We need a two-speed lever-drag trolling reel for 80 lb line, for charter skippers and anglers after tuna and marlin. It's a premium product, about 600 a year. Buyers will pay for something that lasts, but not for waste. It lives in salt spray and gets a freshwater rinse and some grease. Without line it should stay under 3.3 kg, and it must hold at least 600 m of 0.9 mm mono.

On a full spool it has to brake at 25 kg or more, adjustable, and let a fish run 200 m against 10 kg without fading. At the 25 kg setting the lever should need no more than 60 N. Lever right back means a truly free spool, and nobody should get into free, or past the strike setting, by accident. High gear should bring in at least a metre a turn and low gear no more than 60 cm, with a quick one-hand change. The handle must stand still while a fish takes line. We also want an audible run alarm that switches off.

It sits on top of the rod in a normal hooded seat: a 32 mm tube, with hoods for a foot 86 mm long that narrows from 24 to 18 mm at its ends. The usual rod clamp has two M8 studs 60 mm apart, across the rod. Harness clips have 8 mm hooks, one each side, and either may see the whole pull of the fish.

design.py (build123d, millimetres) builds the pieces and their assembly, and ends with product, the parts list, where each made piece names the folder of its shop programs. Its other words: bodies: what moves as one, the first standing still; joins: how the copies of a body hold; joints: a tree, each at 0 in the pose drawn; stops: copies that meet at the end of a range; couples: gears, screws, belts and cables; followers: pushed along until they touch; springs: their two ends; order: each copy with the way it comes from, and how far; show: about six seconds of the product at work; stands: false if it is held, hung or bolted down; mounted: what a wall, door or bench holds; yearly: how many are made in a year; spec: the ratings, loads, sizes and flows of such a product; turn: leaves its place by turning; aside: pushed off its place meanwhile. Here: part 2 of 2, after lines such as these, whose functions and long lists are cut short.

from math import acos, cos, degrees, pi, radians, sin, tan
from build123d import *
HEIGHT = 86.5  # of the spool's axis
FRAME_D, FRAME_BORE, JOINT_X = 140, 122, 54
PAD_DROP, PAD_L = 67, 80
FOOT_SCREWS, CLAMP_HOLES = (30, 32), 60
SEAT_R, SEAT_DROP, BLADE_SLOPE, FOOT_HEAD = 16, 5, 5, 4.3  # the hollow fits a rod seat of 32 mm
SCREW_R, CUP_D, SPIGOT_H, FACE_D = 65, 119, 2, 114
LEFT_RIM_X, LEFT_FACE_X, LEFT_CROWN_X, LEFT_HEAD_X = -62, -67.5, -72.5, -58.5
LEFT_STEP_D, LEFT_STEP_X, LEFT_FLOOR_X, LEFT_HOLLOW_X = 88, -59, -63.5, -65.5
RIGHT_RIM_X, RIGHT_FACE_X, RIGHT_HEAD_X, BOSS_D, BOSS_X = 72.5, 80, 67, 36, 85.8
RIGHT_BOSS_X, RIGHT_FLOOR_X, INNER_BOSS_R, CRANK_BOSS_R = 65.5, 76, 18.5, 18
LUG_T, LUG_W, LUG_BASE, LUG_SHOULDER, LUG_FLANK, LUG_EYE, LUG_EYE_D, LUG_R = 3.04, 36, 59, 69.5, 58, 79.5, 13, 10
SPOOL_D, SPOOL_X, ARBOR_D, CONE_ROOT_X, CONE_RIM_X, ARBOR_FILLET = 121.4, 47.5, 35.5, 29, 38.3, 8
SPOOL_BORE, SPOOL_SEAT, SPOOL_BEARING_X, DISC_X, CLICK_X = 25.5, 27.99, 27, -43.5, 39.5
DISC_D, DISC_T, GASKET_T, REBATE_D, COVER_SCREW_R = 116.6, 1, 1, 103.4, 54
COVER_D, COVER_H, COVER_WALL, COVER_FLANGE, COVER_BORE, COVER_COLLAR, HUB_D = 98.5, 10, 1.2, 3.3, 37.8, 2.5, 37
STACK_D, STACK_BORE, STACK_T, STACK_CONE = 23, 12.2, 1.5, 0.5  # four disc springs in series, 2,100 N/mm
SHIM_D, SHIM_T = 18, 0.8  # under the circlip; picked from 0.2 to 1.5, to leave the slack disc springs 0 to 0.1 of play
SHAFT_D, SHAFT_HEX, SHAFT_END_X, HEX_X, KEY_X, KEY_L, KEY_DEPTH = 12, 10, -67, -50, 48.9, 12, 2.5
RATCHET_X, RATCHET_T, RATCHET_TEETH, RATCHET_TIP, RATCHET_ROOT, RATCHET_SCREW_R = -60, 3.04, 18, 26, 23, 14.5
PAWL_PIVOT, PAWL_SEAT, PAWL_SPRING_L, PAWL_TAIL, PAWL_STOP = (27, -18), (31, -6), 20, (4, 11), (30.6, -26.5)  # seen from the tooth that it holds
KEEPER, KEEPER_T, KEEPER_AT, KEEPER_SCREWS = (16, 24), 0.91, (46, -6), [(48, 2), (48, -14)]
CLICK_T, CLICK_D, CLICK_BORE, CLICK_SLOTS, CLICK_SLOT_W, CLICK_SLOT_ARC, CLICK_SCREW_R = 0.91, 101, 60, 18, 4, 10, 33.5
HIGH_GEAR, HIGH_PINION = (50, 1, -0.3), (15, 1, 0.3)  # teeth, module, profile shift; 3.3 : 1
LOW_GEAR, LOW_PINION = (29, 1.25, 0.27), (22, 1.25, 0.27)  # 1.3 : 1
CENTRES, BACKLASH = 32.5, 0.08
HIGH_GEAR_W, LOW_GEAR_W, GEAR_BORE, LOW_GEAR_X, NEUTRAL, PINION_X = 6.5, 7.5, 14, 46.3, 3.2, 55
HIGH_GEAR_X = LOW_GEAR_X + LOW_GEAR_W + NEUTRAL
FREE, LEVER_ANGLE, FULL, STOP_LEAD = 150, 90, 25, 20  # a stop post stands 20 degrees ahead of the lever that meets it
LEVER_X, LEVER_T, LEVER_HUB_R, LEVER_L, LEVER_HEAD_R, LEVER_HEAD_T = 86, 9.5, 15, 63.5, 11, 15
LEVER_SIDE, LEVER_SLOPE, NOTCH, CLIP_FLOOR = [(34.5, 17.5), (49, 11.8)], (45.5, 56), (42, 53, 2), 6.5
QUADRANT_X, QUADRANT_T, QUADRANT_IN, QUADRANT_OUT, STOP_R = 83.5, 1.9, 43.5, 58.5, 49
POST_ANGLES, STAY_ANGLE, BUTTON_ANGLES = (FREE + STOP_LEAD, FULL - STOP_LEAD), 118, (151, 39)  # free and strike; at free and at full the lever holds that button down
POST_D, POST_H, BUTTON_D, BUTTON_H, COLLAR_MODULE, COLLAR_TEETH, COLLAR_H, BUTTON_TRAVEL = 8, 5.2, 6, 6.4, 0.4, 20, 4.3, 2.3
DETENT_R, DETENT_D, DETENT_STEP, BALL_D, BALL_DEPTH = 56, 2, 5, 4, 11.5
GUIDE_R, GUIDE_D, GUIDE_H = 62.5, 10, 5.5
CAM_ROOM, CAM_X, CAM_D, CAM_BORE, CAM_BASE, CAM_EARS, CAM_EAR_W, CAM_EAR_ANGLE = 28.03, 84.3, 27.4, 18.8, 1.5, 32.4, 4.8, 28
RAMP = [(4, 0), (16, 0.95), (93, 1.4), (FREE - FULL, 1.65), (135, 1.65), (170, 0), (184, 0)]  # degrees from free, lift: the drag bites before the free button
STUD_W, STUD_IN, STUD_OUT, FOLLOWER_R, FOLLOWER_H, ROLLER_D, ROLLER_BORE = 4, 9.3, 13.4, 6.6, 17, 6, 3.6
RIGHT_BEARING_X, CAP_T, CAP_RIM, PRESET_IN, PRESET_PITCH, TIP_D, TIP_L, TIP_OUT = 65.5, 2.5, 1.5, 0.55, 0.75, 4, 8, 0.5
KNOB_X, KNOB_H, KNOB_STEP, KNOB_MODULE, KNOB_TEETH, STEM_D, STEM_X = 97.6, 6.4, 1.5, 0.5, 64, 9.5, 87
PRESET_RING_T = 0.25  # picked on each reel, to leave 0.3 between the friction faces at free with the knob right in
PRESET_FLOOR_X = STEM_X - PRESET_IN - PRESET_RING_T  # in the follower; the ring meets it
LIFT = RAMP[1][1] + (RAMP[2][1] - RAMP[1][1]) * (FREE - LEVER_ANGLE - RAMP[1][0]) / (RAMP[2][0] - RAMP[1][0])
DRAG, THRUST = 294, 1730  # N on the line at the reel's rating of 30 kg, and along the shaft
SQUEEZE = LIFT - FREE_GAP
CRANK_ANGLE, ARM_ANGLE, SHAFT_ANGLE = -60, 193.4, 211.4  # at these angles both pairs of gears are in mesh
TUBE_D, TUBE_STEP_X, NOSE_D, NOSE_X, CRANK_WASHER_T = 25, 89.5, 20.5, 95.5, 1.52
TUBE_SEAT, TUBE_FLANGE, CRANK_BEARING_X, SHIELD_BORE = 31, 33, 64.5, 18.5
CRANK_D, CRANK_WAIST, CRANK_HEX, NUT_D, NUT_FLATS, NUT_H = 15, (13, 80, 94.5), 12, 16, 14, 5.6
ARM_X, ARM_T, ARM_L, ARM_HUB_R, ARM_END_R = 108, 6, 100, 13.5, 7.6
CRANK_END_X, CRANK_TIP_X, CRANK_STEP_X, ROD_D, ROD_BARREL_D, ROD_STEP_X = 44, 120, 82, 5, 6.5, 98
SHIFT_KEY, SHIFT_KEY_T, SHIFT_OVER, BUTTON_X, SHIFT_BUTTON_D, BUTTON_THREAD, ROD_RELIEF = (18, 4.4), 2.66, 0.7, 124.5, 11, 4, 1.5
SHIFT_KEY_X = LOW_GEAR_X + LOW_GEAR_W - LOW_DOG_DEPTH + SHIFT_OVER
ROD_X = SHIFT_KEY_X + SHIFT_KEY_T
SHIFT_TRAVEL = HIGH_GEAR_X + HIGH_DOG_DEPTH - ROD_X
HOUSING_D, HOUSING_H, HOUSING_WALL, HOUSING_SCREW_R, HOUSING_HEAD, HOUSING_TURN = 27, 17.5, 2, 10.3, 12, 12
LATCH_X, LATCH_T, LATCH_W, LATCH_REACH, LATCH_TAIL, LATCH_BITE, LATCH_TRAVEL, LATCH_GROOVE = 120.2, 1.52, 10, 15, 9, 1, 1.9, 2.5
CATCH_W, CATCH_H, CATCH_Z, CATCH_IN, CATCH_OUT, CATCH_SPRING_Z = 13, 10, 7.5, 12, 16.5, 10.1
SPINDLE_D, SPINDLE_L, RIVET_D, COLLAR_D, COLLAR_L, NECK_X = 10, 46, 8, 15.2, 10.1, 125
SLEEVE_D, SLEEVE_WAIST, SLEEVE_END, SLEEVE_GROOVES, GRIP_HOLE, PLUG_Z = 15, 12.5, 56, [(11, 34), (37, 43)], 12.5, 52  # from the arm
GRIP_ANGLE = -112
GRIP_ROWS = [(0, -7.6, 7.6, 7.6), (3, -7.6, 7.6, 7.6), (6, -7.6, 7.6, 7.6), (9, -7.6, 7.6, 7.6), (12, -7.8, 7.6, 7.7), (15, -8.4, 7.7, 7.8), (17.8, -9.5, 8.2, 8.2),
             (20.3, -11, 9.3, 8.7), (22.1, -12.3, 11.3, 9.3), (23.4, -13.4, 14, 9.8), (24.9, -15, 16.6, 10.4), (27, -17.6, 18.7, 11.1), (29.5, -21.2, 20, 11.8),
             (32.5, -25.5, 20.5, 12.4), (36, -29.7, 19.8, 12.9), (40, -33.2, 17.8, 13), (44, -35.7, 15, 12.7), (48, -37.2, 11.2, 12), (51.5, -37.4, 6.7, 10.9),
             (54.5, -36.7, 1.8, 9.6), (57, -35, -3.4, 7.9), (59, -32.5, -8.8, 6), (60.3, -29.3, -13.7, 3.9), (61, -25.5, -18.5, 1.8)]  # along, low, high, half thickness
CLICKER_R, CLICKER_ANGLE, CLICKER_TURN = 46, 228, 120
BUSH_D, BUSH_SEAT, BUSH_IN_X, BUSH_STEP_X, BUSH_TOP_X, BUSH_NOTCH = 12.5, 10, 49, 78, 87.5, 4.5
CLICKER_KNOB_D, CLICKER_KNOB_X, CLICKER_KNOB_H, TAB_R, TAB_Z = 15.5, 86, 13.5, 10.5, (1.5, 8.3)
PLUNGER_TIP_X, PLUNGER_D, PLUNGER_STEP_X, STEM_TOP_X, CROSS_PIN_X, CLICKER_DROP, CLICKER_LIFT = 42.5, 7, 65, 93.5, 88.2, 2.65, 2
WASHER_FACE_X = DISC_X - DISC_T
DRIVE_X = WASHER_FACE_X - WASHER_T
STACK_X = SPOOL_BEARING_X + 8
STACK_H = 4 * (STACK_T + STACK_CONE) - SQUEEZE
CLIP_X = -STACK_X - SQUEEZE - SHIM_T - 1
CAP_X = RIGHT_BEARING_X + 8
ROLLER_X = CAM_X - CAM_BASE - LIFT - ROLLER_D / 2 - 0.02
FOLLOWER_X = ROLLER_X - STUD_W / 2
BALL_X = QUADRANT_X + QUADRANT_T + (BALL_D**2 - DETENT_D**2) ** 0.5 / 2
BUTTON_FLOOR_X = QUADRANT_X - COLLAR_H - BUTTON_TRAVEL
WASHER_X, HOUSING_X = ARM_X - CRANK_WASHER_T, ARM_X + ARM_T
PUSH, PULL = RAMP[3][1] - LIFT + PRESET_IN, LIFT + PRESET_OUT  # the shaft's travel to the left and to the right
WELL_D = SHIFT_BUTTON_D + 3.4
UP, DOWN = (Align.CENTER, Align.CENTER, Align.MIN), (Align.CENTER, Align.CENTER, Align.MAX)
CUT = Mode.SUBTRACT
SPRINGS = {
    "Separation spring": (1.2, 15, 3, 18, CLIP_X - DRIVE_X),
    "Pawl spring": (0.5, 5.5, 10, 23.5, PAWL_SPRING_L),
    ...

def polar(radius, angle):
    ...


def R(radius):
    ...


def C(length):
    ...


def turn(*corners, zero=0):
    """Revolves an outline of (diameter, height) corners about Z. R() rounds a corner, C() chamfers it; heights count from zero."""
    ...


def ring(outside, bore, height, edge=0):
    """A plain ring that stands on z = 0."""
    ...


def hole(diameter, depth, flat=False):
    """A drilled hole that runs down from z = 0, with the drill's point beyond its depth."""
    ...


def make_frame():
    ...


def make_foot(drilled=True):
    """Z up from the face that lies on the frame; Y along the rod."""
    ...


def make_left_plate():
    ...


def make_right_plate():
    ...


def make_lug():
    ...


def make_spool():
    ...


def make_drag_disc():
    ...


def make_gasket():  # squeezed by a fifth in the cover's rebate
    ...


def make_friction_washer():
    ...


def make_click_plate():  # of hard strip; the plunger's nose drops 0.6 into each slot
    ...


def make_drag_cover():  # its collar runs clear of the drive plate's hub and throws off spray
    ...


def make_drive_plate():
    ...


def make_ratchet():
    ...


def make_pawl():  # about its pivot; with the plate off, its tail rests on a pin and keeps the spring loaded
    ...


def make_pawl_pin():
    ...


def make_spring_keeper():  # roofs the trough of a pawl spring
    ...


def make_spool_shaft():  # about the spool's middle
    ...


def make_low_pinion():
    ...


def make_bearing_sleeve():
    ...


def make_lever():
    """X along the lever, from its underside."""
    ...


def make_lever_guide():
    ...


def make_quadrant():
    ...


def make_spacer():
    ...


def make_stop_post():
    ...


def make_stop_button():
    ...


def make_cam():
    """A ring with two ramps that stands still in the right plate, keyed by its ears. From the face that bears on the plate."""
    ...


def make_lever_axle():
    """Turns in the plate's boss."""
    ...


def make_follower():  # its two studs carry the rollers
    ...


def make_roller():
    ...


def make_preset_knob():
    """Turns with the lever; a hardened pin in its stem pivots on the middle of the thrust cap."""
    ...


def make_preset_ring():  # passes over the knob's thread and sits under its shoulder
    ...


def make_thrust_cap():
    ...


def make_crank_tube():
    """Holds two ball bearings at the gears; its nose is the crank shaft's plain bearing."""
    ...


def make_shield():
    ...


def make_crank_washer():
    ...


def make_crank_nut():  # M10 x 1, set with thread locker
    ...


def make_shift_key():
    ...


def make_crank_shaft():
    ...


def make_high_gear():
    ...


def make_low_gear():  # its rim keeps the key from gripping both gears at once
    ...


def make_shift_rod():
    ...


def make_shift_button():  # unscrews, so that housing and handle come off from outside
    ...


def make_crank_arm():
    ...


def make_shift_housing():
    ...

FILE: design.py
def make_latch():  # X toward the catch, which is moulded round its T-shaped head; its tail stops on the housing's wall
    with BuildPart() as latch:
        with BuildSketch() as outline:
            side = [(-LATCH_TAIL, LATCH_W / 2), (CATCH_IN, LATCH_W / 2), (CATCH_IN, 2), (CATCH_IN + 1.5, 2), (CATCH_IN + 1.5, 3.5), (LATCH_REACH, 3.5)]
            Polygon(*[(x, -y) for x, y in side], *side[::-1], align=None)
            fillet(outline.vertices().group_by(Axis.X)[0], 2)
            with Locations((LATCH_BITE - ROD_BARREL_D / 2, 0)):
                SlotOverall(ROD_BARREL_D + LATCH_TRAVEL, ROD_BARREL_D + 0.6, align=(Align.MIN, Align.CENTER), mode=CUT)
        extrude(amount=LATCH_T)
    return latch.part


def latch_in_catch():
    return Plane((0, LATCH_X - HOUSING_X - CATCH_Z, 0), x_dir=(0, 0, 1), z_dir=(0, 1, 0)) * make_latch()


def make_release_catch():
    """Z outward from the crank's axis, Y along it."""
    with BuildPart() as catch:
        with BuildSketch(Plane.XY.offset(CATCH_IN)):
            RectangleRounded(CATCH_W, CATCH_H, 1)
        extrude(amount=CATCH_OUT - CATCH_IN, taper=1)
        Cylinder(CATCH_OUT, 2 * CATCH_H, rotation=(90, 0, 0), mode=Mode.INTERSECT)
        with Locations([Rot(0, a, 0) * Pos(0, 0, CATCH_OUT) for a in range(-12, 13, 6)]):
            Cylinder(0.35, 2 * CATCH_H, rotation=(90, 0, 0), mode=CUT)
        add(latch_in_catch(), mode=CUT)
        with Locations((0, CATCH_SPRING_Z - CATCH_Z, CATCH_IN)):
            Cylinder(1.4, 1.5, align=UP, mode=CUT)
    return catch.part


def make_grip_spindle(riveted=True):
    """Of cold-drawn bar; from the arm's outer face. Its collar is riveted down on the arm and takes the hand's tilting moment."""
    with BuildPart() as spindle:
        shank = RIVET_D + 0.04
        turn((0, -ARM_T), (shank, -ARM_T), (shank, 0), (COLLAR_D, 0, C(0.3)), (COLLAR_D, COLLAR_L, C(0.3)), (SPINDLE_D - 0.06, COLLAR_L, R(0.8)), (SPINDLE_D - 0.06, SPINDLE_L, C(0.3)), (0, SPINDLE_L))
        with BuildPart(mode=Mode.PRIVATE) as head:
            turn((0, -ARM_T), (10.5, -ARM_T), (10.5, -ARM_T - 2, C(0.4)), (7, -ARM_T - 2), (4, -ARM_T - 2.8), (0, -ARM_T - 2.8))
        with Locations((0, 0, -ARM_T)):
            tail = head.part.volume / (pi * shank**2 / 4)
            Cylinder(shank / 2, 0.1 if riveted else tail, align=DOWN)
        if riveted:
            add(head.part)
        with Locations((0, 0, SPINDLE_L)):
            add(hole(6, 13), mode=CUT)  # M6
    return spindle.part


def make_grip_sleeve():  # the grip's bearing and core; the rubber is moulded into its grooves
    with BuildPart() as sleeve:
        start, seat = COLLAR_L + 0.1, SPINDLE_L - 0.1
        turn((SPINDLE_D, start, C(0.8)), (SLEEVE_D, start), (SLEEVE_D, SLEEVE_END), (GRIP_HOLE, SLEEVE_END), (GRIP_HOLE, seat), (SPINDLE_D, seat))
        for low, high in SLEEVE_GROOVES:
            with Locations((0, 0, low)):
                add(ring(SLEEVE_D + 1, SLEEVE_WAIST, high - low), mode=CUT)
    return sleeve.part


def grip_body():
    """Z along the spindle from the arm; the long end of the oval points to +X."""
    with BuildPart() as body:
        for along, low, high, half in GRIP_ROWS:
            with BuildSketch(Plane.XY.offset(NECK_X - HOUSING_X + along)):
                with Locations((-(low + high) / 2, 0)):
                    Ellipse((high - low) / 2 + 0.001, half)
        loft()
    return body.part


def make_grip():
    with BuildPart() as grip:
        add(grip_body())
        Cylinder(GRIP_HOLE / 2, 2 * SLEEVE_END, align=UP, mode=CUT)  # leads to the screw
        add(make_grip_sleeve(), mode=CUT)
    return grip.part


def make_grip_plug():  # flush with the grip; it is prised out to reach the screw
    with BuildPart() as plug:
        add(grip_body())
        with Locations((0, 0, PLUG_Z)):
            Cylinder(GRIP_HOLE / 2 + 0.15, PLUG_Z, align=UP, mode=Mode.INTERSECT)
    return plug.part


# Clicker
def make_clicker_bush():  # its seat is knurled
    with BuildPart() as bush:
        turn((PLUNGER_D + 0.1, BUSH_IN_X), (BUSH_SEAT - 0.3, BUSH_IN_X), (BUSH_SEAT - 0.3, RIGHT_FLOOR_X - 1), (BUSH_SEAT + 0.05, RIGHT_FLOOR_X), (BUSH_SEAT + 0.05, RIGHT_FACE_X), (BUSH_D, RIGHT_FACE_X),
             (BUSH_D, BUSH_TOP_X), (4.2, BUSH_TOP_X), (4.2, BUSH_STEP_X), (PLUNGER_D + 0.1, BUSH_STEP_X), zero=RIGHT_FACE_X)
        for plane, depth in ((Plane.YZ, BUSH_NOTCH), (Plane.XZ, BUSH_TOP_X - CROSS_PIN_X + 2**0.5)):  # on, and the shallow seat for off
            with BuildSketch(plane):
                with Locations((0, BUSH_TOP_X - RIGHT_FACE_X)):
                    RegularPolygon(depth, 4)
            extrude(amount=BUSH_D, both=True, mode=CUT)
    return bush.part


def make_clicker_plunger():
    with BuildPart() as plunger:
        stop = BUSH_STEP_X - CLICKER_LIFT
        turn((0, PLUNGER_TIP_X), (PLUNGER_D, PLUNGER_TIP_X, R(3.4)), (PLUNGER_D, PLUNGER_STEP_X), (5, PLUNGER_STEP_X), (5, stop), (4, stop),
             (4, STEM_TOP_X, C(0.3)), (0, STEM_TOP_X), zero=CROSS_PIN_X)
        Cylinder(1, PLUNGER_D, rotation=(90, 0, 0), mode=CUT)
    return plunger.part


def clicker_tab():
    with BuildSketch() as plan:
        Polygon((0, -7), (TAB_R + 1, -1.6), (TAB_R + 1, 1.6), (0, 7), align=None)
        Circle(TAB_R, mode=Mode.INTERSECT)
        Circle(CLICKER_KNOB_D / 2)
        fillet([v for v in plan.vertices() if 0 < v.X < TAB_R - 1 and abs(v.Y) > 1], 4)
    return plan.sketch


def make_clicker_knob():
    with BuildPart() as knob:
        pin, hollow = CROSS_PIN_X - CLICKER_KNOB_X, BUSH_TOP_X + BUSH_NOTCH - CLICKER_KNOB_X
        turn((0, 0), (CLICKER_KNOB_D, 0, C(0.5)), (CLICKER_KNOB_D, CLICKER_KNOB_H, R(2.5)), (0, CLICKER_KNOB_H))
        with BuildSketch(Plane.XY.offset(TAB_Z[0])):
            add(clicker_tab())
        extrude(amount=TAB_Z[1] - TAB_Z[0])
        with Locations(Plane.YX):
            add(hole(BUSH_D + 0.2, hollow, flat=True), mode=CUT)
            add(hole(4.1, STEM_TOP_X + 0.5 - CLICKER_KNOB_X), mode=CUT)
        with Locations((0, 0, pin)):
            Cylinder(1, 2 * TAB_R, rotation=(90, 0, 0), mode=CUT)
    return knob.part


def make_spring(name):
    wire, outside, _, _, fitted = SPRINGS[name]
    return ring(outside, outside - 2 * wire, fitted)


# Bought parts
def socket(flats, top, depth):
    with BuildPart() as key:
        with BuildSketch(Plane.XY.offset(top)):
            RegularPolygon(flats / 2, 6, major_radius=False)
        extrude(amount=-depth)
    return key.part


def make_cap_screw(d, length):  # ISO 4762
    head, flats = {2: (3.8, 1.5), 3: (5.5, 2.5), 4: (7, 3)}[d]
    with BuildPart() as screw:
        turn((0, -length), (d, -length, C(d / 10)), (d, 0), (head, 0), (head, d, C(d / 10)), (0, d))
        add(socket(flats, d, d / 2), mode=CUT)
    return screw.part


def make_button_screw(d, length):  # ISO 7380
    with BuildPart() as screw:
        turn((0, -length), (d, -length, C(d / 10)), (d, 0), (1.9 * d, 0), (1.9 * d, 0.1 * d), (d, 0.55 * d), (0, 0.55 * d))
        add(socket({3: 2, 6: 4}[d], 0.55 * d, d / 3), mode=CUT)
    return screw.part


def make_countersunk_screw(length):  # ISO 10642, M3
    with BuildPart() as screw:
        turn((0, -length), (3, -length, C(0.3)), (3, -1.86), (6.72, 0), (0, 0))
        add(socket(2, 0, 1.3), mode=CUT)
    return screw.part


def make_spring_pin():  # ISO 8752, 2 x 16, without its slit
    return ring(2.04, 1.2, 16, 0.3)


def make_dowel(d, length):  # ISO 2338 and ISO 8734
    with BuildPart() as dowel:
        turn((0, 0), (d, 0, C(d / 10)), (d, length, C(d / 10)), (0, length))
    return dowel.part


def make_key():  # DIN 6885 A
    with BuildPart() as key:
        with BuildSketch(Plane.YZ):
            SlotOverall(KEY_L, 4, rotation=90)
        extrude(amount=4)
    return key.part


def make_circlip(groove, width, thickness):  # DIN 471, without its eyes
    with BuildPart() as clip:
        with BuildSketch():
            with Locations((-width / 4, 0)):
                Circle(groove / 2 + 0.75 * width)
            Circle(groove / 2, mode=CUT)
            Rectangle(groove, 2, align=(Align.MIN, Align.CENTER), mode=CUT)
        extrude(amount=thickness)
    return clip.part


def make_disc_springs():  # DIN 2093, two opposed pairs
    with BuildPart() as stack:
        cone = STACK_H / 4 - STACK_T
        for k in range(4):
            low, high = (STACK_BORE, STACK_D) if k % 2 == 0 else (STACK_D, STACK_BORE)
            turn((low, 0), (high, cone - 0.01), (high, cone + STACK_T + 0.01 * (k < 3)), (low, STACK_T), zero=-k * STACK_H / 4)
    return stack.part


def make_bearing(bore, outside, width):
    """The inner ring, and the outer ring with its sunken seals."""
    shoulder, lip, land = (bore + share * (outside - bore) for share in (0.32, 0.35, 0.75))
    with BuildPart() as inner:
        turn((bore, 0, C(0.3)), (shoulder, 0), (shoulder, width), (bore, width, C(0.3)))
    with BuildPart() as outer:
        turn((lip, 0.5), (land, 0.5), (land, 0), (outside, 0, C(0.3)), (outside, width, C(0.3)), (land, width), (land, width - 0.5), (lip, width - 0.5))
    return inner.part, outer.part


REEL = Pos(0, 0, HEIGHT) * Plane.YZ.location
CRANK = REEL * Pos(polar(CENTRES, CRANK_ANGLE)) * Rot(0, 0, ARM_ANGLE)

SHAFT = REEL * Rot(0, 0, SHAFT_ANGLE)
LEVER = REEL * Rot(0, 0, LEVER_ANGLE)
GRIP = CRANK * Pos(ARM_L, 0) * Rot(0, 0, GRIP_ANGLE - ARM_ANGLE)

HOUSING = CRANK * Rot(0, 0, HOUSING_TURN)
LATCH = HOUSING * Rot(0, 0, -90)
CLICKER = REEL * Pos(polar(CLICKER_R, CLICKER_ANGLE)) * Rot(0, 0, CLICKER_TURN)
PAWLS = [SHAFT * Rot(0, 0, a) for a in (0, 180)]
POSTS = [REEL * Pos(polar(STOP_R, a)) for a in POST_ANGLES]
BUTTONS = [REEL * Pos(polar(STOP_R, a)) for a in BUTTON_ANGLES]
STAY = REEL * Pos(polar(STOP_R, STAY_ANGLE))
FOOT = Pos(0, 0, HEIGHT - PAD_DROP)
FLIP, ALONG_X = Rot(180, 0, 0), Rot(0, 90, 0)
ROLLERS = [LEVER * Rot(0, 0, a) * Pos(STUD_IN + 0.05, 0, ROLLER_X) * ALONG_X for a in (0, 180)]
PAWL_MID_X = LEFT_FLOOR_X + RATCHET_T / 2


def at(place, x, across=(0, 0)):
    return place * Pos(*across, x)


def four(place, radius, x):
    return [at(place, x, polar(radius, a)) for a in range(0, 360, 90)]


if __name__ == "__main__":
    lug, pawl, pawl_pin, spacer, post, button = make_lug(), make_pawl(), make_pawl_pin(), make_spacer(), make_stop_post(), make_stop_button()
    spring = {name: make_spring(name) for name in SPRINGS}
    keeper, roller, pawl_stop = make_spring_keeper(), make_roller(), make_dowel(3, 6)
    inner_7001, outer_7001 = make_bearing(12, 28, 8)
    inner_6001, outer_6001 = make_bearing(12, 28, 8)
    inner_7902, outer_7902 = make_bearing(15, 28, 7)
    inner_6902, outer_6902 = make_bearing(15, 28, 7)
    m4x12, m4x20, m3x12, m2x16 = make_cap_screw(4, 12), make_cap_screw(4, 20), make_cap_screw(3, 12), make_cap_screw(2, 16)
    cover_screw, click_screw, sunk_screw = make_button_screw(3, 8), make_button_screw(3, 5), make_countersunk_screw(10)
    assembly = Compound(children=[
        REEL * make_frame(),  # Frame-1
        FOOT * make_foot(),  # Foot-1
        *[FOOT * place * Pos(0, 0, -FOOT_HEAD) * FLIP * m4x12 for place in GridLocations(*FOOT_SCREWS, 2, 2)],  # Foot screw
        at(REEL, -JOINT_X) * make_left_plate(),  # Left plate-1
        at(REEL, JOINT_X) * make_right_plate(),  # Right plate-1
        *[at(REEL, x) * lug for x in (-JOINT_X - LUG_T, JOINT_X)],  # Lug
        *[place * FLIP * m4x12 for place in four(REEL, SCREW_R, LEFT_HEAD_X)],  # Left plate screw
        *[place * m4x20 for place in four(REEL, SCREW_R, RIGHT_HEAD_X)],  # Right plate screw
        REEL * make_spool(),  # Spool-1
        at(REEL, WASHER_FACE_X) * make_drag_disc(),  # Drag disc-1
        at(REEL, WASHER_FACE_X - GASKET_T) * make_gasket(),  # Gasket-1
        at(REEL, WASHER_FACE_X) * make_drag_cover(),  # Drag cover-1
        *[place * FLIP * cover_screw for place in four(REEL, COVER_SCREW_R, WASHER_FACE_X - COVER_FLANGE)],  # Cover screw
        at(REEL, CLICK_X) * make_click_plate(),  # Click plate-1
        *[place * click_screw for place in four(REEL, CLICK_SCREW_R, CLICK_X + CLICK_T)],  # Click plate screw
        SHAFT * make_spool_shaft(),  # Spool shaft-1
        at(SHAFT, PINION_X) * make_low_pinion(),  # Low pinion-1
        at(SHAFT, KEY_X, (SHAFT_D / 2 - KEY_DEPTH, 0)) * make_key(),  # Pinion key-1
        at(SHAFT, STACK_X) * make_disc_springs(),  # Disc springs-1
        at(SHAFT, -SPOOL_BEARING_X) * make_bearing_sleeve(),  # Bearing sleeve-1
        *[at(SHAFT, x) * inner_7001 for x in (SPOOL_BEARING_X, RIGHT_BEARING_X)],  # Shaft bearing inner
        *[at(SHAFT, x) * outer_7001 for x in (SPOOL_BEARING_X, RIGHT_BEARING_X)],  # Shaft bearing outer
        at(SHAFT, -STACK_X) * inner_6001,  # Spool bearing inner-1
        at(SHAFT, -STACK_X) * outer_6001,  # Spool bearing outer-1
        at(SHAFT, CLIP_X + 1) * ring(SHIM_D, SHAFT_D + 0.1, SHIM_T),  # Shim-1
        at(SHAFT, CLIP_X) * make_circlip(11.5, 1.8, 1),  # Shaft circlip-1
        at(SHAFT, DRIVE_X) * spring["Separation spring"],  # Separation spring-1
        at(SHAFT, DRIVE_X) * make_drive_plate(),  # Drive plate-1
        at(SHAFT, DRIVE_X) * make_friction_washer(),  # Friction washer-1
        at(SHAFT, RATCHET_X - RATCHET_T) * make_ratchet(),  # Ratchet-1
        *[place * FLIP * sunk_screw for place in four(SHAFT, RATCHET_SCREW_R, RATCHET_X - RATCHET_T)],  # Ratchet screw
        at(SHAFT, LEFT_FLOOR_X - 7) * inner_7902,  # Left bearing inner-1
        at(SHAFT, LEFT_FLOOR_X - 7) * outer_7902,  # Left bearing outer-1
        *[at(place, LEFT_FLOOR_X + 0.1, PAWL_PIVOT) * pawl for place in PAWLS],  # Pawl
        *[at(place, LEFT_FLOOR_X, PAWL_PIVOT) * pawl_pin for place in PAWLS],  # Pawl pin
        *[at(place, PAWL_MID_X, PAWL_SEAT) * ALONG_X * spring["Pawl spring"] for place in PAWLS],  # Pawl spring
        *[at(place, LEFT_FLOOR_X - 3, PAWL_STOP) * pawl_stop for place in PAWLS],  # Pawl stop
        *[at(place, LEFT_STEP_X) * keeper for place in PAWLS],  # Spring keeper
        *[at(place, LEFT_STEP_X + KEEPER_T, spot) * make_button_screw(3, 5) for place in PAWLS for spot in KEEPER_SCREWS],  # Keeper screw
        at(REEL, CAP_X) * make_thrust_cap(),  # Thrust cap-1
        at(LEVER, FOLLOWER_X) * make_follower(),  # Follower-1
        *[place * roller for place in ROLLERS],  # Roller
        at(REEL, CAM_X) * Rot(0, 0, FREE) * make_cam(),  # Cam-1
        at(LEVER, LEVER_X) * make_lever_axle(),  # Lever axle-1
        at(REEL, KNOB_X) * make_preset_knob(),  # Preset knob-1
        at(REEL, CAP_X + CAP_T) * make_dowel(TIP_D, TIP_L),  # Preset tip-1
        at(REEL, STEM_X + 2.5) * Torus(4.25, 0.75),  # Preset O-ring-1
        at(REEL, STEM_X - PRESET_RING_T) * make_preset_ring(),  # Preset ring-1
        at(LEVER, LEVER_X) * make_lever(),  # Lever-1
        at(LEVER, LEVER_X + CLIP_FLOOR + 0.05) * make_circlip(16.2, 2.3, 1),  # Lever circlip-1
        at(LEVER, LEVER_X, (GUIDE_R, 0)) * make_lever_guide(),  # Lever guide-1
        at(LEVER, BALL_X, (DETENT_R, 0)) * Sphere(BALL_D / 2),  # Detent ball-1
        at(LEVER, BALL_X + BALL_D / 2, (DETENT_R, 0)) * spring["Detent spring"],  # Detent spring-1
        at(REEL, QUADRANT_X) * make_quadrant(),  # Quadrant-1
        *[at(place, RIGHT_FACE_X) * spacer for place in (*POSTS, STAY)],  # Spacer
        *[at(place, QUADRANT_X + QUADRANT_T) * post for place in POSTS],  # Stop post
        *[at(place, QUADRANT_X + QUADRANT_T + POST_H - 3) * m3x12 for place in POSTS],  # Post screw
        at(STAY, QUADRANT_X + QUADRANT_T) * sunk_screw,  # Quadrant screw-1
        *[at(place, QUADRANT_X) * button for place in BUTTONS],  # Stop button
        *[at(place, BUTTON_FLOOR_X) * spring["Button spring"] for place in BUTTONS],  # Button spring
        at(CRANK, RIGHT_FACE_X) * make_crank_tube(),  # Crank tube-1
        *[at(CRANK, CRANK_BEARING_X + x) * inner_6902 for x in (0, 7)],  # Crank bearing inner
        *[at(CRANK, CRANK_BEARING_X + x) * outer_6902 for x in (0, 7)],  # Crank bearing outer
        at(CRANK, RIGHT_BOSS_X) * make_crank_shaft(),  # Crank shaft-1
        at(CRANK, HIGH_GEAR_X) * make_high_gear(),  # High gear-1
        at(CRANK, LOW_GEAR_X) * make_low_gear(),  # Low gear-1
        at(CRANK, LOW_GEAR_X - 1.1) * make_circlip(13.4, 2.1, 1),  # Gear circlip-1
        at(CRANK, NOSE_X) * make_shield(),  # Shield-1
        at(CRANK, WASHER_X) * make_crank_washer(),  # Crank washer-1
        at(CRANK, ARM_X) * make_crank_arm(),  # Crank arm-1
        at(CRANK, HOUSING_X) * make_crank_nut(),  # Crank nut-1
        at(HOUSING, HOUSING_X) * make_shift_housing(),  # Shift housing-1
        *[at(HOUSING, HOUSING_X + HOUSING_HEAD, (s * HOUSING_SCREW_R, 0)) * m2x16 for s in (1, -1)],  # Housing screw
        at(CRANK, ROD_X) * make_shift_rod(),  # Shift rod-1
        at(CRANK, BUTTON_X) * make_shift_button(),  # Shift button-1
        at(CRANK, SHIFT_KEY_X) * make_shift_key(),  # Shift key-1
        at(CRANK, SHIFT_KEY_X) * FLIP * make_cap_screw(2, 6),  # Key screw-1
        at(CRANK, CRANK_STEP_X) * spring["Shift spring"],  # Shift spring-1
        at(LATCH, LATCH_X) * make_latch(),  # Latch-1
        at(HOUSING, HOUSING_X + CATCH_Z) * Rot(90, 0, 0) * make_release_catch(),  # Release catch-1
        at(LATCH, HOUSING_X + CATCH_SPRING_Z, (WELL_D / 2, 0)) * ALONG_X * spring["Latch spring"],  # Latch spring-1
        at(GRIP, HOUSING_X) * make_grip_spindle(),  # Grip spindle-1
        at(GRIP, HOUSING_X) * make_grip_sleeve(),  # Grip sleeve-1
        at(GRIP, HOUSING_X + SPINDLE_L) * ring(12, 6.4, 1.6),  # Grip washer-1
        at(GRIP, HOUSING_X + SPINDLE_L + 1.6) * make_button_screw(6, 10),  # Grip screw-1
        at(GRIP, HOUSING_X) * make_grip(),  # Grip-1
        at(GRIP, HOUSING_X) * make_grip_plug(),  # Grip plug-1
        at(CLICKER, RIGHT_FACE_X) * make_clicker_bush(),  # Clicker bush-1
        at(CLICKER, CROSS_PIN_X) * make_clicker_plunger(),  # Clicker plunger-1
        at(CLICKER, PLUNGER_STEP_X) * spring["Clicker spring"],  # Clicker spring-1
        at(CLICKER, CLICKER_KNOB_X) * make_clicker_knob(),  # Clicker knob-1
        at(CLICKER, CROSS_PIN_X, (0, 8)) * Rot(90, 0, 0) * make_spring_pin(),  # Clicker pin-1
    ])

GOLD, STEEL, BLACK = "#e08a10 anodised aluminium", "stainless steel", "#303032 plastic"
MADE = {
    ("aluminium 6061-T6", GOLD): ["Frame", "Left plate", "Right plate", "Spool", "Drag cover", "Drive plate", "Lever", "Crank arm"],
    ("aluminium 6061-T6", "polished aluminium"): ["Preset knob"],
    ("stainless steel 316", STEEL): ["Foot", "Lug", "Quadrant", "Drag disc", "Spring keeper", "Latch", "Crank washer", "Grip spindle"],
    ("stainless steel 303", STEEL): ["Spacer", "Stop post", "Stop button", "Lever guide", "Lever axle", "Shield", "Crank nut", "Shift rod", "Shift button", "Pawl pin", "Clicker bush", "Clicker knob"],
    ("stainless steel 420", STEEL): ["Spool shaft", "Low pinion", "High gear", "Low gear", "Crank shaft", "Cam", "Follower", "Roller", "Thrust cap", "Ratchet", "Pawl",
                                     "Shift key", "Clicker plunger"],
    ("stainless spring steel 301", STEEL): [*SPRINGS, "Click plate", "Preset ring"],
    ("aluminium 6061-T6", "aluminium"): ["Bearing sleeve"],
    ("phosphor bronze", "nickel"): ["Crank tube"],
    ("brass C360", "brass"): ["Grip sleeve"],
    ("phenolic laminate", BLACK): ["Friction washer"],
    ("rubber NBR", "black rubber"): ["Gasket"],
    ("rubber EPDM", "#4c4c4e rubber"): ["Grip", "Grip plug"],
    ("PA6-GF30", BLACK): ["Shift housing", "Release catch"],
}
BOUGHT = {
    "stainless steel 316": {  # A4-70 screws, all set with thread locker
        "Foot screw": "ISO4762 M4x12", "Left plate screw": "ISO4762 M4x12", "Right plate screw": "ISO4762 M4x20", "Post screw": "ISO4762 M3x12",
        "Housing screw": "ISO4762 M2x16", "Key screw": "ISO4762 M2x6", "Cover screw": "ISO7380 M3x8", "Click plate screw": "ISO7380 M3x5", "Grip screw": "ISO7380 M6x10",
        "Ratchet screw": "ISO10642 M3x10", "Quadrant screw": "ISO10642 M3x10", "Keeper screw": "ISO7380 M3x5", "Grip washer": "ISO7089 M6", "Pawl stop": "ISO2338 3x6",
    },
    "stainless steel 420": {  # all hardened; the bearings and the ball are of 440C and the clips of 1.4122
        "Detent ball": "BALL 4", "Pinion key": "hardened parallel key DIN 6885 A 4x4x12", "Preset tip": "hardened dowel pin ISO 8734 4x8",
        "Shaft circlip": "circlip DIN 471 12x1", "Gear circlip": "circlip DIN 471 14x1", "Lever circlip": "circlip DIN 471 17x1",
        **{f"{name} bearing {side}": kind for side in ("inner", "outer") for name, kind in (  # those that carry the drag's thrust have a contact angle of 25 degrees
            ("Shaft", "angular contact ball bearing 7001 AC, 12x28x8"), ("Left", "angular contact ball bearing 7902 AC, 15x28x7"), ("Crank", "BEARING 6902"), ("Spool", "BEARING 6001"))},
    },
    "stainless spring steel 301": {
        "Disc springs": "disc springs DIN 2093 23 x 12.2 x 1.5, four in series", "Shim": "shim rings DIN 988 12x18, picked to suit", "Clicker pin": "spring pin ISO 8752 2x16",
    },
}
pieces = {name: {"folder": name.lower().replace(" ", "_"), "material": material, "finish": finish} for (material, finish), names in MADE.items() for name in names}
pieces |= {name: {"bought": kind, "material": material, "finish": STEEL} for material, kinds in BOUGHT.items() for name, kind in kinds.items()}
pieces["Preset O-ring"] = {"bought": "ORING 7x1.5", "material": "rubber NBR", "finish": "black rubber"}
pieces["Grip spindle"]["set"] = True
for name in ("Shaft circlip", "Gear circlip", "Lever circlip"):
    pieces[name]["flexible"] = True
pieces["Preset knob"]["threads"] = [{"male": True, "d": 8, "pitch": PRESET_PITCH, "from": [0, 0, CAP_X + CAP_T + TIP_OUT - KNOB_X], "to": [0, 0, STEM_X - 2 - KNOB_X]}]
pieces["Follower"]["threads"] = [{"male": False, "d": 8, "pitch": PRESET_PITCH, "from": [0, 0, 0], "to": [0, 0, PRESET_FLOOR_X - FOLLOWER_X]}]
pieces["Crank shaft"]["threads"] = [{"male": True, "d": 10, "pitch": 1, "from": [0, 0, HOUSING_X + 1 - RIGHT_BOSS_X], "to": [0, 0, CRANK_TIP_X - RIGHT_BOSS_X]}]
pieces["Crank nut"]["threads"] = [{"male": False, "d": 10, "pitch": 1, "from": [0, 0, 0], "to": [0, 0, NUT_H]}]
pieces["Shift rod"]["threads"] = [{"male": True, "d": 3, "pitch": 0.5, "from": [0, 0, BUTTON_X + ROD_RELIEF - ROD_X], "to": [0, 0, BUTTON_X + BUTTON_THREAD - ROD_X]}]
pieces["Shift button"]["threads"] = [{"male": False, "d": 3, "pitch": 0.5, "from": [0, 0, 0], "to": [0, 0, BUTTON_THREAD + 0.8]}]

RIGHT, LEFT = [1, 0, 0], [-1, 0, 0]


def point(place, x, across=(0, 0)):
    return list(at(place, x, across).position)


def way(place, across):
    return list(Vector(point(place, 0, across)) - place.position)


def copies(name, count):
    return [f"{name}-{k + 1}" for k in range(count)]


def joint(name, kind, on, moves, place, axis=RIGHT, **more):
    return {"name": name, "type": kind, "on": on, "moves": moves, "at": place, "axis": axis, **more}


def coil(copy, start, end, place, x):
    length = SPRINGS[copy[:-2]][4]
    return {"copy": copy, "from": [start, point(place, x)], "to": [end, point(place, x + length)]}

def put(side, *names, travel=60):
    """One step for each name, or list of names, from the same side."""
    return [{"put": name if isinstance(name, list) else [name], "from": side, "travel": travel} for name in names]


def group(name, first, *steps):
    return {"group": name, "steps": [{"put": [first]}, *(step for some in steps for step in some)]}


def bearing(name, k=1):
    return [f"{name} bearing inner-{k}", f"{name} bearing outer-{k}"]


CATCH_PRESSED = {copy: way(LATCH, (-LATCH_TRAVEL, 0)) for copy in ("Latch-1", "Release catch-1")}
product = {
    "name": "Two-speed lever-drag trolling reel",
    "yearly": 600,
    "pieces": pieces,
    "stands": False,
    "mounted": ["Foot-1"],

    "bodies": {
        "frame": ["Frame-1"],
        "lever": ["Lever-1", "Lever axle-1", "Lever circlip-1", "Lever guide-1", "Detent spring-1"],
        "ball": ["Detent ball-1"],
        "free button": ["Stop button-1"],
        "strike button": ["Stop button-2"],
        "follower": ["Follower-1"],
        "roller 1": ["Roller-1"],
        "roller 2": ["Roller-2"],
        "knob": ["Preset knob-1", "Preset O-ring-1", "Preset ring-1", "Preset tip-1"],
        "cap": ["Thrust cap-1", "Shaft bearing outer-2"],
        "shaft": ["Spool shaft-1", "Low pinion-1", "Pinion key-1", "Shim-1", "Shaft circlip-1", "Shaft bearing inner-2", "Separation spring-1"],
        "drive plate": ["Drive plate-1", "Friction washer-1", "Ratchet-1", *copies("Ratchet screw", 4)],
        "left race": ["Left bearing inner-1"],
        "sleeve": ["Bearing sleeve-1", "Disc springs-1", "Spool bearing inner-1", "Shaft bearing inner-1"],
        "spool": ["Spool-1", "Drag disc-1", "Gasket-1", "Drag cover-1", "Click plate-1", *copies("Cover screw", 4), *copies("Click plate screw", 4), "Spool bearing outer-1", "Shaft bearing outer-1"],
        "pawl 1": ["Pawl-1"],
        "pawl 2": ["Pawl-2"],
        "crank": ["Crank shaft-1", "Low gear-1", "Gear circlip-1", *copies("Crank bearing inner", 2), "Crank washer-1", "Crank arm-1",
                  "Crank nut-1", "Shift housing-1", *copies("Housing screw", 2), "Shift spring-1", "Latch spring-1", "Grip spindle-1", "Grip washer-1", "Grip screw-1"],
        "high gear": ["High gear-1"],
        "rod": ["Shift rod-1", "Shift button-1", "Shift key-1", "Key screw-1"],
        "latch": ["Latch-1", "Release catch-1"],
        "grip": ["Grip-1", "Grip sleeve-1", "Grip plug-1"],
        "clicker": ["Clicker plunger-1", "Clicker knob-1", "Clicker pin-1"],
    },
    "joins": [
        ["Clicker bush-1", "Right plate-1", "press"], ["Lever guide-1", "Lever-1", "press"], *[[pin, "Left plate-1", "press"] for pin in copies("Pawl pin", 2)],  # knurled
        *[[race, "Spool-1", "press"] for race in ("Spool bearing outer-1", "Shaft bearing outer-1")],  # light fits, between shoulders, circlip and disc springs
        ["Clicker pin-1", "Clicker plunger-1", "press"], ["Clicker pin-1", "Clicker knob-1", "press"], *[[pin, "Left plate-1", "press"] for pin in copies("Pawl stop", 2)],
        ["Crank tube-1", "Right plate-1", "glue"], ["Shield-1", "Crank tube-1", "glue"], ["Preset tip-1", "Preset knob-1", "glue"], ["Preset ring-1", "Preset knob-1", "glue"],  # retaining compound
        ["Friction washer-1", "Drive plate-1", "glue"], ["Grip-1", "Grip sleeve-1", "overmould"], ["Grip plug-1", "Grip sleeve-1", "press"],
        ["Grip spindle-1", "Crank arm-1", "stake"], ["Release catch-1", "Latch-1", "overmould"],
        ["Shaft circlip-1", "Spool shaft-1", "snap"], ["Gear circlip-1", "Crank shaft-1", "snap"], ["Lever circlip-1", "Lever axle-1", "snap"],
    ],
    "joints": [
        joint("free button", "slide", "frame", "free button", point(BUTTONS[0], QUADRANT_X), LEFT, range=[0, BUTTON_TRAVEL]),
        joint("strike button", "slide", "frame", "strike button", point(BUTTONS[1], QUADRANT_X), LEFT, range=[0, BUTTON_TRAVEL]),
        joint("lever", "hinge", "frame", "lever", point(REEL, CAM_X), LEFT, range=[LEVER_ANGLE - FREE, LEVER_ANGLE - FULL],
              after={"free button": BUTTON_TRAVEL, "strike button": BUTTON_TRAVEL}, holds_by=["Detent ball-1", "Quadrant-1"]),
        joint("detent", "slide", "lever", "ball", point(LEVER, BALL_X, (DETENT_R, 0)), range=[0, 0.5]),
        joint("lift", "slide", "lever", "follower", point(REEL, FOLLOWER_X), range=[LIFT - RAMP[3][1] - 0.05, LIFT + 0.05]),
        *[joint(f"roller {k + 1}", "hinge", "follower", f"roller {k + 1}", point(place, 2), list(place.z_axis.direction)) for k, place in enumerate(ROLLERS)],
        joint("preset", "screw", "follower", "knob", point(REEL, KNOB_X), pitch=PRESET_PITCH, comes_out=True,
              range=[360 * mm / PRESET_PITCH for mm in (-PRESET_IN, PRESET_FLOOR_X - CAP_X - CAP_T)], holds_by=["Preset O-ring-1", "Follower-1"]),
        joint("thrust", "slide", "frame", "cap", point(REEL, CAP_X), range=[-PUSH, PULL]),
        joint("shaft", "hinge", "cap", "shaft", point(REEL, RIGHT_BEARING_X + 4)),
        joint("spline", "slide", "shaft", "drive plate", point(REEL, HEX_X), range=[-PULL, PUSH]),
        joint("left race", "hinge", "frame", "left race", point(REEL, LEFT_FLOOR_X - 3.5)),  # it turns with the drive plate
        joint("squeeze", "slide", "shaft", "sleeve", point(REEL, 0), range=[-SQUEEZE, PUSH]),
        joint("slip", "hinge", "sleeve", "spool", point(REEL, 0), holds_by=["Friction washer-1", "Drag disc-1"]),
        *[joint(f"pawl {k + 1}", "hinge", "frame", f"pawl {k + 1}", point(place, PAWL_MID_X, PAWL_PIVOT), range=[-12, 1]) for k, place in enumerate(PAWLS)],
        joint("crank", "hinge", "frame", "crank", point(CRANK, RIGHT_FACE_X), LEFT, holds_by="hand"),  # the pawls let it turn forward only
        joint("idle", "hinge", "frame", "high gear", point(CRANK, HIGH_GEAR_X), LEFT),  # it runs on the crank shaft
        joint("release", "slide", "crank", "latch", point(LATCH, LATCH_X), way(LATCH, (-1, 0)), range=[0, LATCH_TRAVEL]),
        joint("shift", "slide", "crank", "rod", point(CRANK, ROD_STEP_X), range=[-SHIFT_OVER, SHIFT_TRAVEL], after={"release": LATCH_TRAVEL}, holds_by=["Latch-1", "Shift rod-1"]),
        joint("grip", "hinge", "crank", "grip", point(GRIP, NECK_X), holds_by="hand"),
        joint("clicker", "turn-slide", "frame", "clicker", point(CLICKER, RIGHT_FACE_X), range={"slide": [-CLICKER_DROP, CLICKER_LIFT], "turn": [-180, 180]}, holds_by=["Clicker pin-1", "Clicker bush-1"]),
    ],
    "stops": [
        {"joint": "lever", "at": LEVER_ANGLE - FREE, "between": ["Lever-1", "Stop post-1"]},
        {"joint": "lever", "at": LEVER_ANGLE - FULL, "between": ["Lever-1", "Stop post-2"]},
        {"joint": "shift", "at": SHIFT_TRAVEL, "between": ["Shift key-1", "High gear-1"]},
        {"joint": "shift", "at": -SHIFT_OVER, "between": ["Shift key-1", "Low gear-1"]},
        {"joint": "release", "at": LATCH_TRAVEL, "between": ["Latch-1", "Shift housing-1"]},
    ],
    "couples": [  # in low gear; with the rod released the key drives the high gear, and the low gear idles
        {"follows": "shaft", "drive": "crank", "ratio": LOW_GEAR[0] / LOW_PINION[0], "between": ["Low pinion-1", "Low gear-1"]},
        {"follows": "idle", "drive": "shaft", "ratio": HIGH_PINION[0] / HIGH_GEAR[0], "between": ["High gear-1", "Spool shaft-1"]},
    ],
    "followers": [
        {"joint": "detent", "between": ["Detent ball-1", "Quadrant-1"], "toward": -1},
        {"joint": "lift", "between": ["Roller-1", "Cam-1"], "toward": 1},
        {"joint": "thrust", "between": ["Thrust cap-1", "Preset tip-1", "Follower-1"], "toward": 1},
        {"joint": "spline", "between": ["Drive plate-1", "Left bearing inner-1"], "toward": -1},
        {"joint": "squeeze", "between": ["Drag disc-1", "Friction washer-1"], "toward": -1},
        *[{"joint": f"pawl {k}", "between": [f"Pawl-{k}", "Ratchet-1"], "toward": 1} for k in (1, 2)],
        {"joint": "clicker.slide", "between": ["Clicker pin-1", "Clicker bush-1"], "toward": -1},  # when on, the plunger rides on the click plate
    ],
    "springs": [
        coil("Separation spring-1", "drive plate", "shaft", REEL, DRIVE_X),
        {"copy": "Disc springs-1", "from": ["sleeve", point(REEL, STACK_X)], "to": ["shaft", point(REEL, STACK_X + STACK_H)]},
        coil("Detent spring-1", "ball", "lever", LEVER * Pos(DETENT_R, 0), BALL_X + BALL_D / 2),
        coil("Button spring-1", "frame", "free button", BUTTONS[0], BUTTON_FLOOR_X),
        coil("Button spring-2", "frame", "strike button", BUTTONS[1], BUTTON_FLOOR_X),
        *[coil(f"Pawl spring-{k + 1}", f"pawl {k + 1}", "frame", at(place, PAWL_MID_X, PAWL_SEAT) * ALONG_X, 0) for k, place in enumerate(PAWLS)],
        coil("Shift spring-1", "crank", "rod", CRANK, CRANK_STEP_X),
        coil("Latch spring-1", "crank", "latch", at(LATCH, HOUSING_X + CATCH_SPRING_Z) * ALONG_X, WELL_D / 2),
        coil("Clicker spring-1", "clicker", "frame", CLICKER, PLUNGER_STEP_X),
    ],
    "order": [
        {"put": ["Frame-1"]},
        *put([0, 0, -1], "Foot-1", copies("Foot screw", 4)),
        group("lever", "Lever-1", put(LEFT, "Detent spring-1", "Detent ball-1", "Quadrant-1", "Lever guide-1")),
        group("knob", "Preset knob-1", put(LEFT, "Preset O-ring-1", "Preset ring-1", "Preset tip-1")),
        group("grip", "Grip sleeve-1", put(RIGHT, "Grip-1")),  # the grip is moulded on
        group("handle", "Crank arm-1", put(RIGHT, "Grip spindle-1", "@grip", "Grip washer-1", "Grip screw-1", "Grip plug-1")),
        group("follower", "Follower-1", put(way(LEVER, (1, 0)), "Roller-1"), put(way(LEVER, (-1, 0)), "Roller-2")),
        group("latch", "Latch-1", put(way(LATCH, (1, 0)), "Release catch-1"), put(way(LATCH, (-1, 0)), "Latch spring-1")),  # the catch is moulded on
        group("shift", "Shift housing-1", put(way(LATCH, (1, 0)), "@latch")),
        group("right side", "Right plate-1",
              put(LEFT, "Crank tube-1"), put(RIGHT, "Shield-1", "Clicker bush-1"), put(LEFT, "Clicker spring-1", "Clicker plunger-1"), put(RIGHT, "Clicker knob-1"), put(way(CLICKER, (0, 1)), "Clicker pin-1", travel=20),
              put(LEFT, "Cam-1", "Lever axle-1", "@follower", "Thrust cap-1", bearing("Shaft", 2)),
              put(LEFT, bearing("Crank", 2), bearing("Crank", 1), "Crank shaft-1", travel=80),
              put(RIGHT, "Crank washer-1", "@handle", "Crank nut-1", "Shift spring-1", "@shift", copies("Housing screw", 2)),
              [{"put": ["Shift rod-1"], "from": RIGHT, "travel": 90, "aside": CATCH_PRESSED}],
              put(RIGHT, "Shift button-1"), put(LEFT, "High gear-1"), [{"put": ["Shift key-1"], "path": [way(CRANK, (20, 0)), [-30, 0, 0]]}], put(LEFT, "Key screw-1", "Low gear-1", "Gear circlip-1")),
        *put(RIGHT, "Lug-2", "@right side", copies("Right plate screw", 4)),
        *put(RIGHT, copies("Button spring", 2), copies("Stop button", 2), copies("Spacer", 3), "@lever", "Quadrant screw-1", copies("Stop post", 2), copies("Post screw", 2), "Lever circlip-1"),
        group("drive", "Drive plate-1", put(RIGHT, "Friction washer-1")),
        group("spool", "Spool-1",
              put(RIGHT, "Click plate-1", copies("Click plate screw", 4), bearing("Shaft", 1)), put(LEFT, "Bearing sleeve-1", bearing("Spool"), travel=90),
              [group("shaft", "Spool shaft-1", put(way(SHAFT, (1, 0)), "Pinion key-1"), put(LEFT, "Low pinion-1", "Disc springs-1", travel=130))], put(RIGHT, "@shaft", travel=130),
              put(LEFT, "Shim-1", "Shaft circlip-1", "Separation spring-1", "Drag disc-1", "@drive", "Gasket-1", "Drag cover-1", copies("Cover screw", 4), "Ratchet-1", copies("Ratchet screw", 4))),
        *put(LEFT, "@spool", travel=150),
        group("left side", "Left plate-1", put(RIGHT, bearing("Left"), *(copies(name, 2) for name in ("Pawl stop", "Pawl", "Pawl pin", "Pawl spring", "Spring keeper")), copies("Keeper screw", 4))),
        *put(LEFT, "Lug-1", "@left side", copies("Left plate screw", 4)),  # the ratchet's cone lifts the pawls
        {"put": ["@knob"], "from": RIGHT, "travel": 60, "aside": CATCH_PRESSED},  # its ring is picked on the closed reel
    ],
    "show": [
        {"move": {"release": LATCH_TRAVEL}, "seconds": 0.2},
        {"move": {"shift": SHIFT_TRAVEL}, "seconds": 0.2},
        {"move": {"shift": 0}, "seconds": 0.3},
        {"move": {"release": 0}, "seconds": 0.1},
        {"move": {"crank": 360, "grip": 360}, "seconds": 1.5, "steady": True},
        {"move": {"strike button": BUTTON_TRAVEL}, "seconds": 0.3},
        {"move": {"lever": LEVER_ANGLE - FULL}, "seconds": 0.8},
        {"move": {"crank": 720, "grip": 720}, "seconds": 1.5, "steady": True},
        {"move": {"lever": -40}, "seconds": 0.6},
        {"move": {"slip": -540}, "seconds": 1},
    ],
    "spec": {
        "grams": 2852,
        "loads": [
            {"on": "Spool-1", "newtons": DRAG, "way": [0, 1, 0]},
            *[{"on": lug, "newtons": DRAG, "way": [0, -0.6, 0.8]} for lug in copies("Lug", 2)],
            {"on": "Left bearing outer-1", "newtons": THRUST, "way": LEFT},
            {"on": "Cam-1", "newtons": THRUST, "way": RIGHT},
            {"joint": "crank", "newton_metres": round(DRAG * SPOOL_D / 2000 * LOW_GEAR[0] / LOW_PINION[0], 1)},
        ],
    },
}
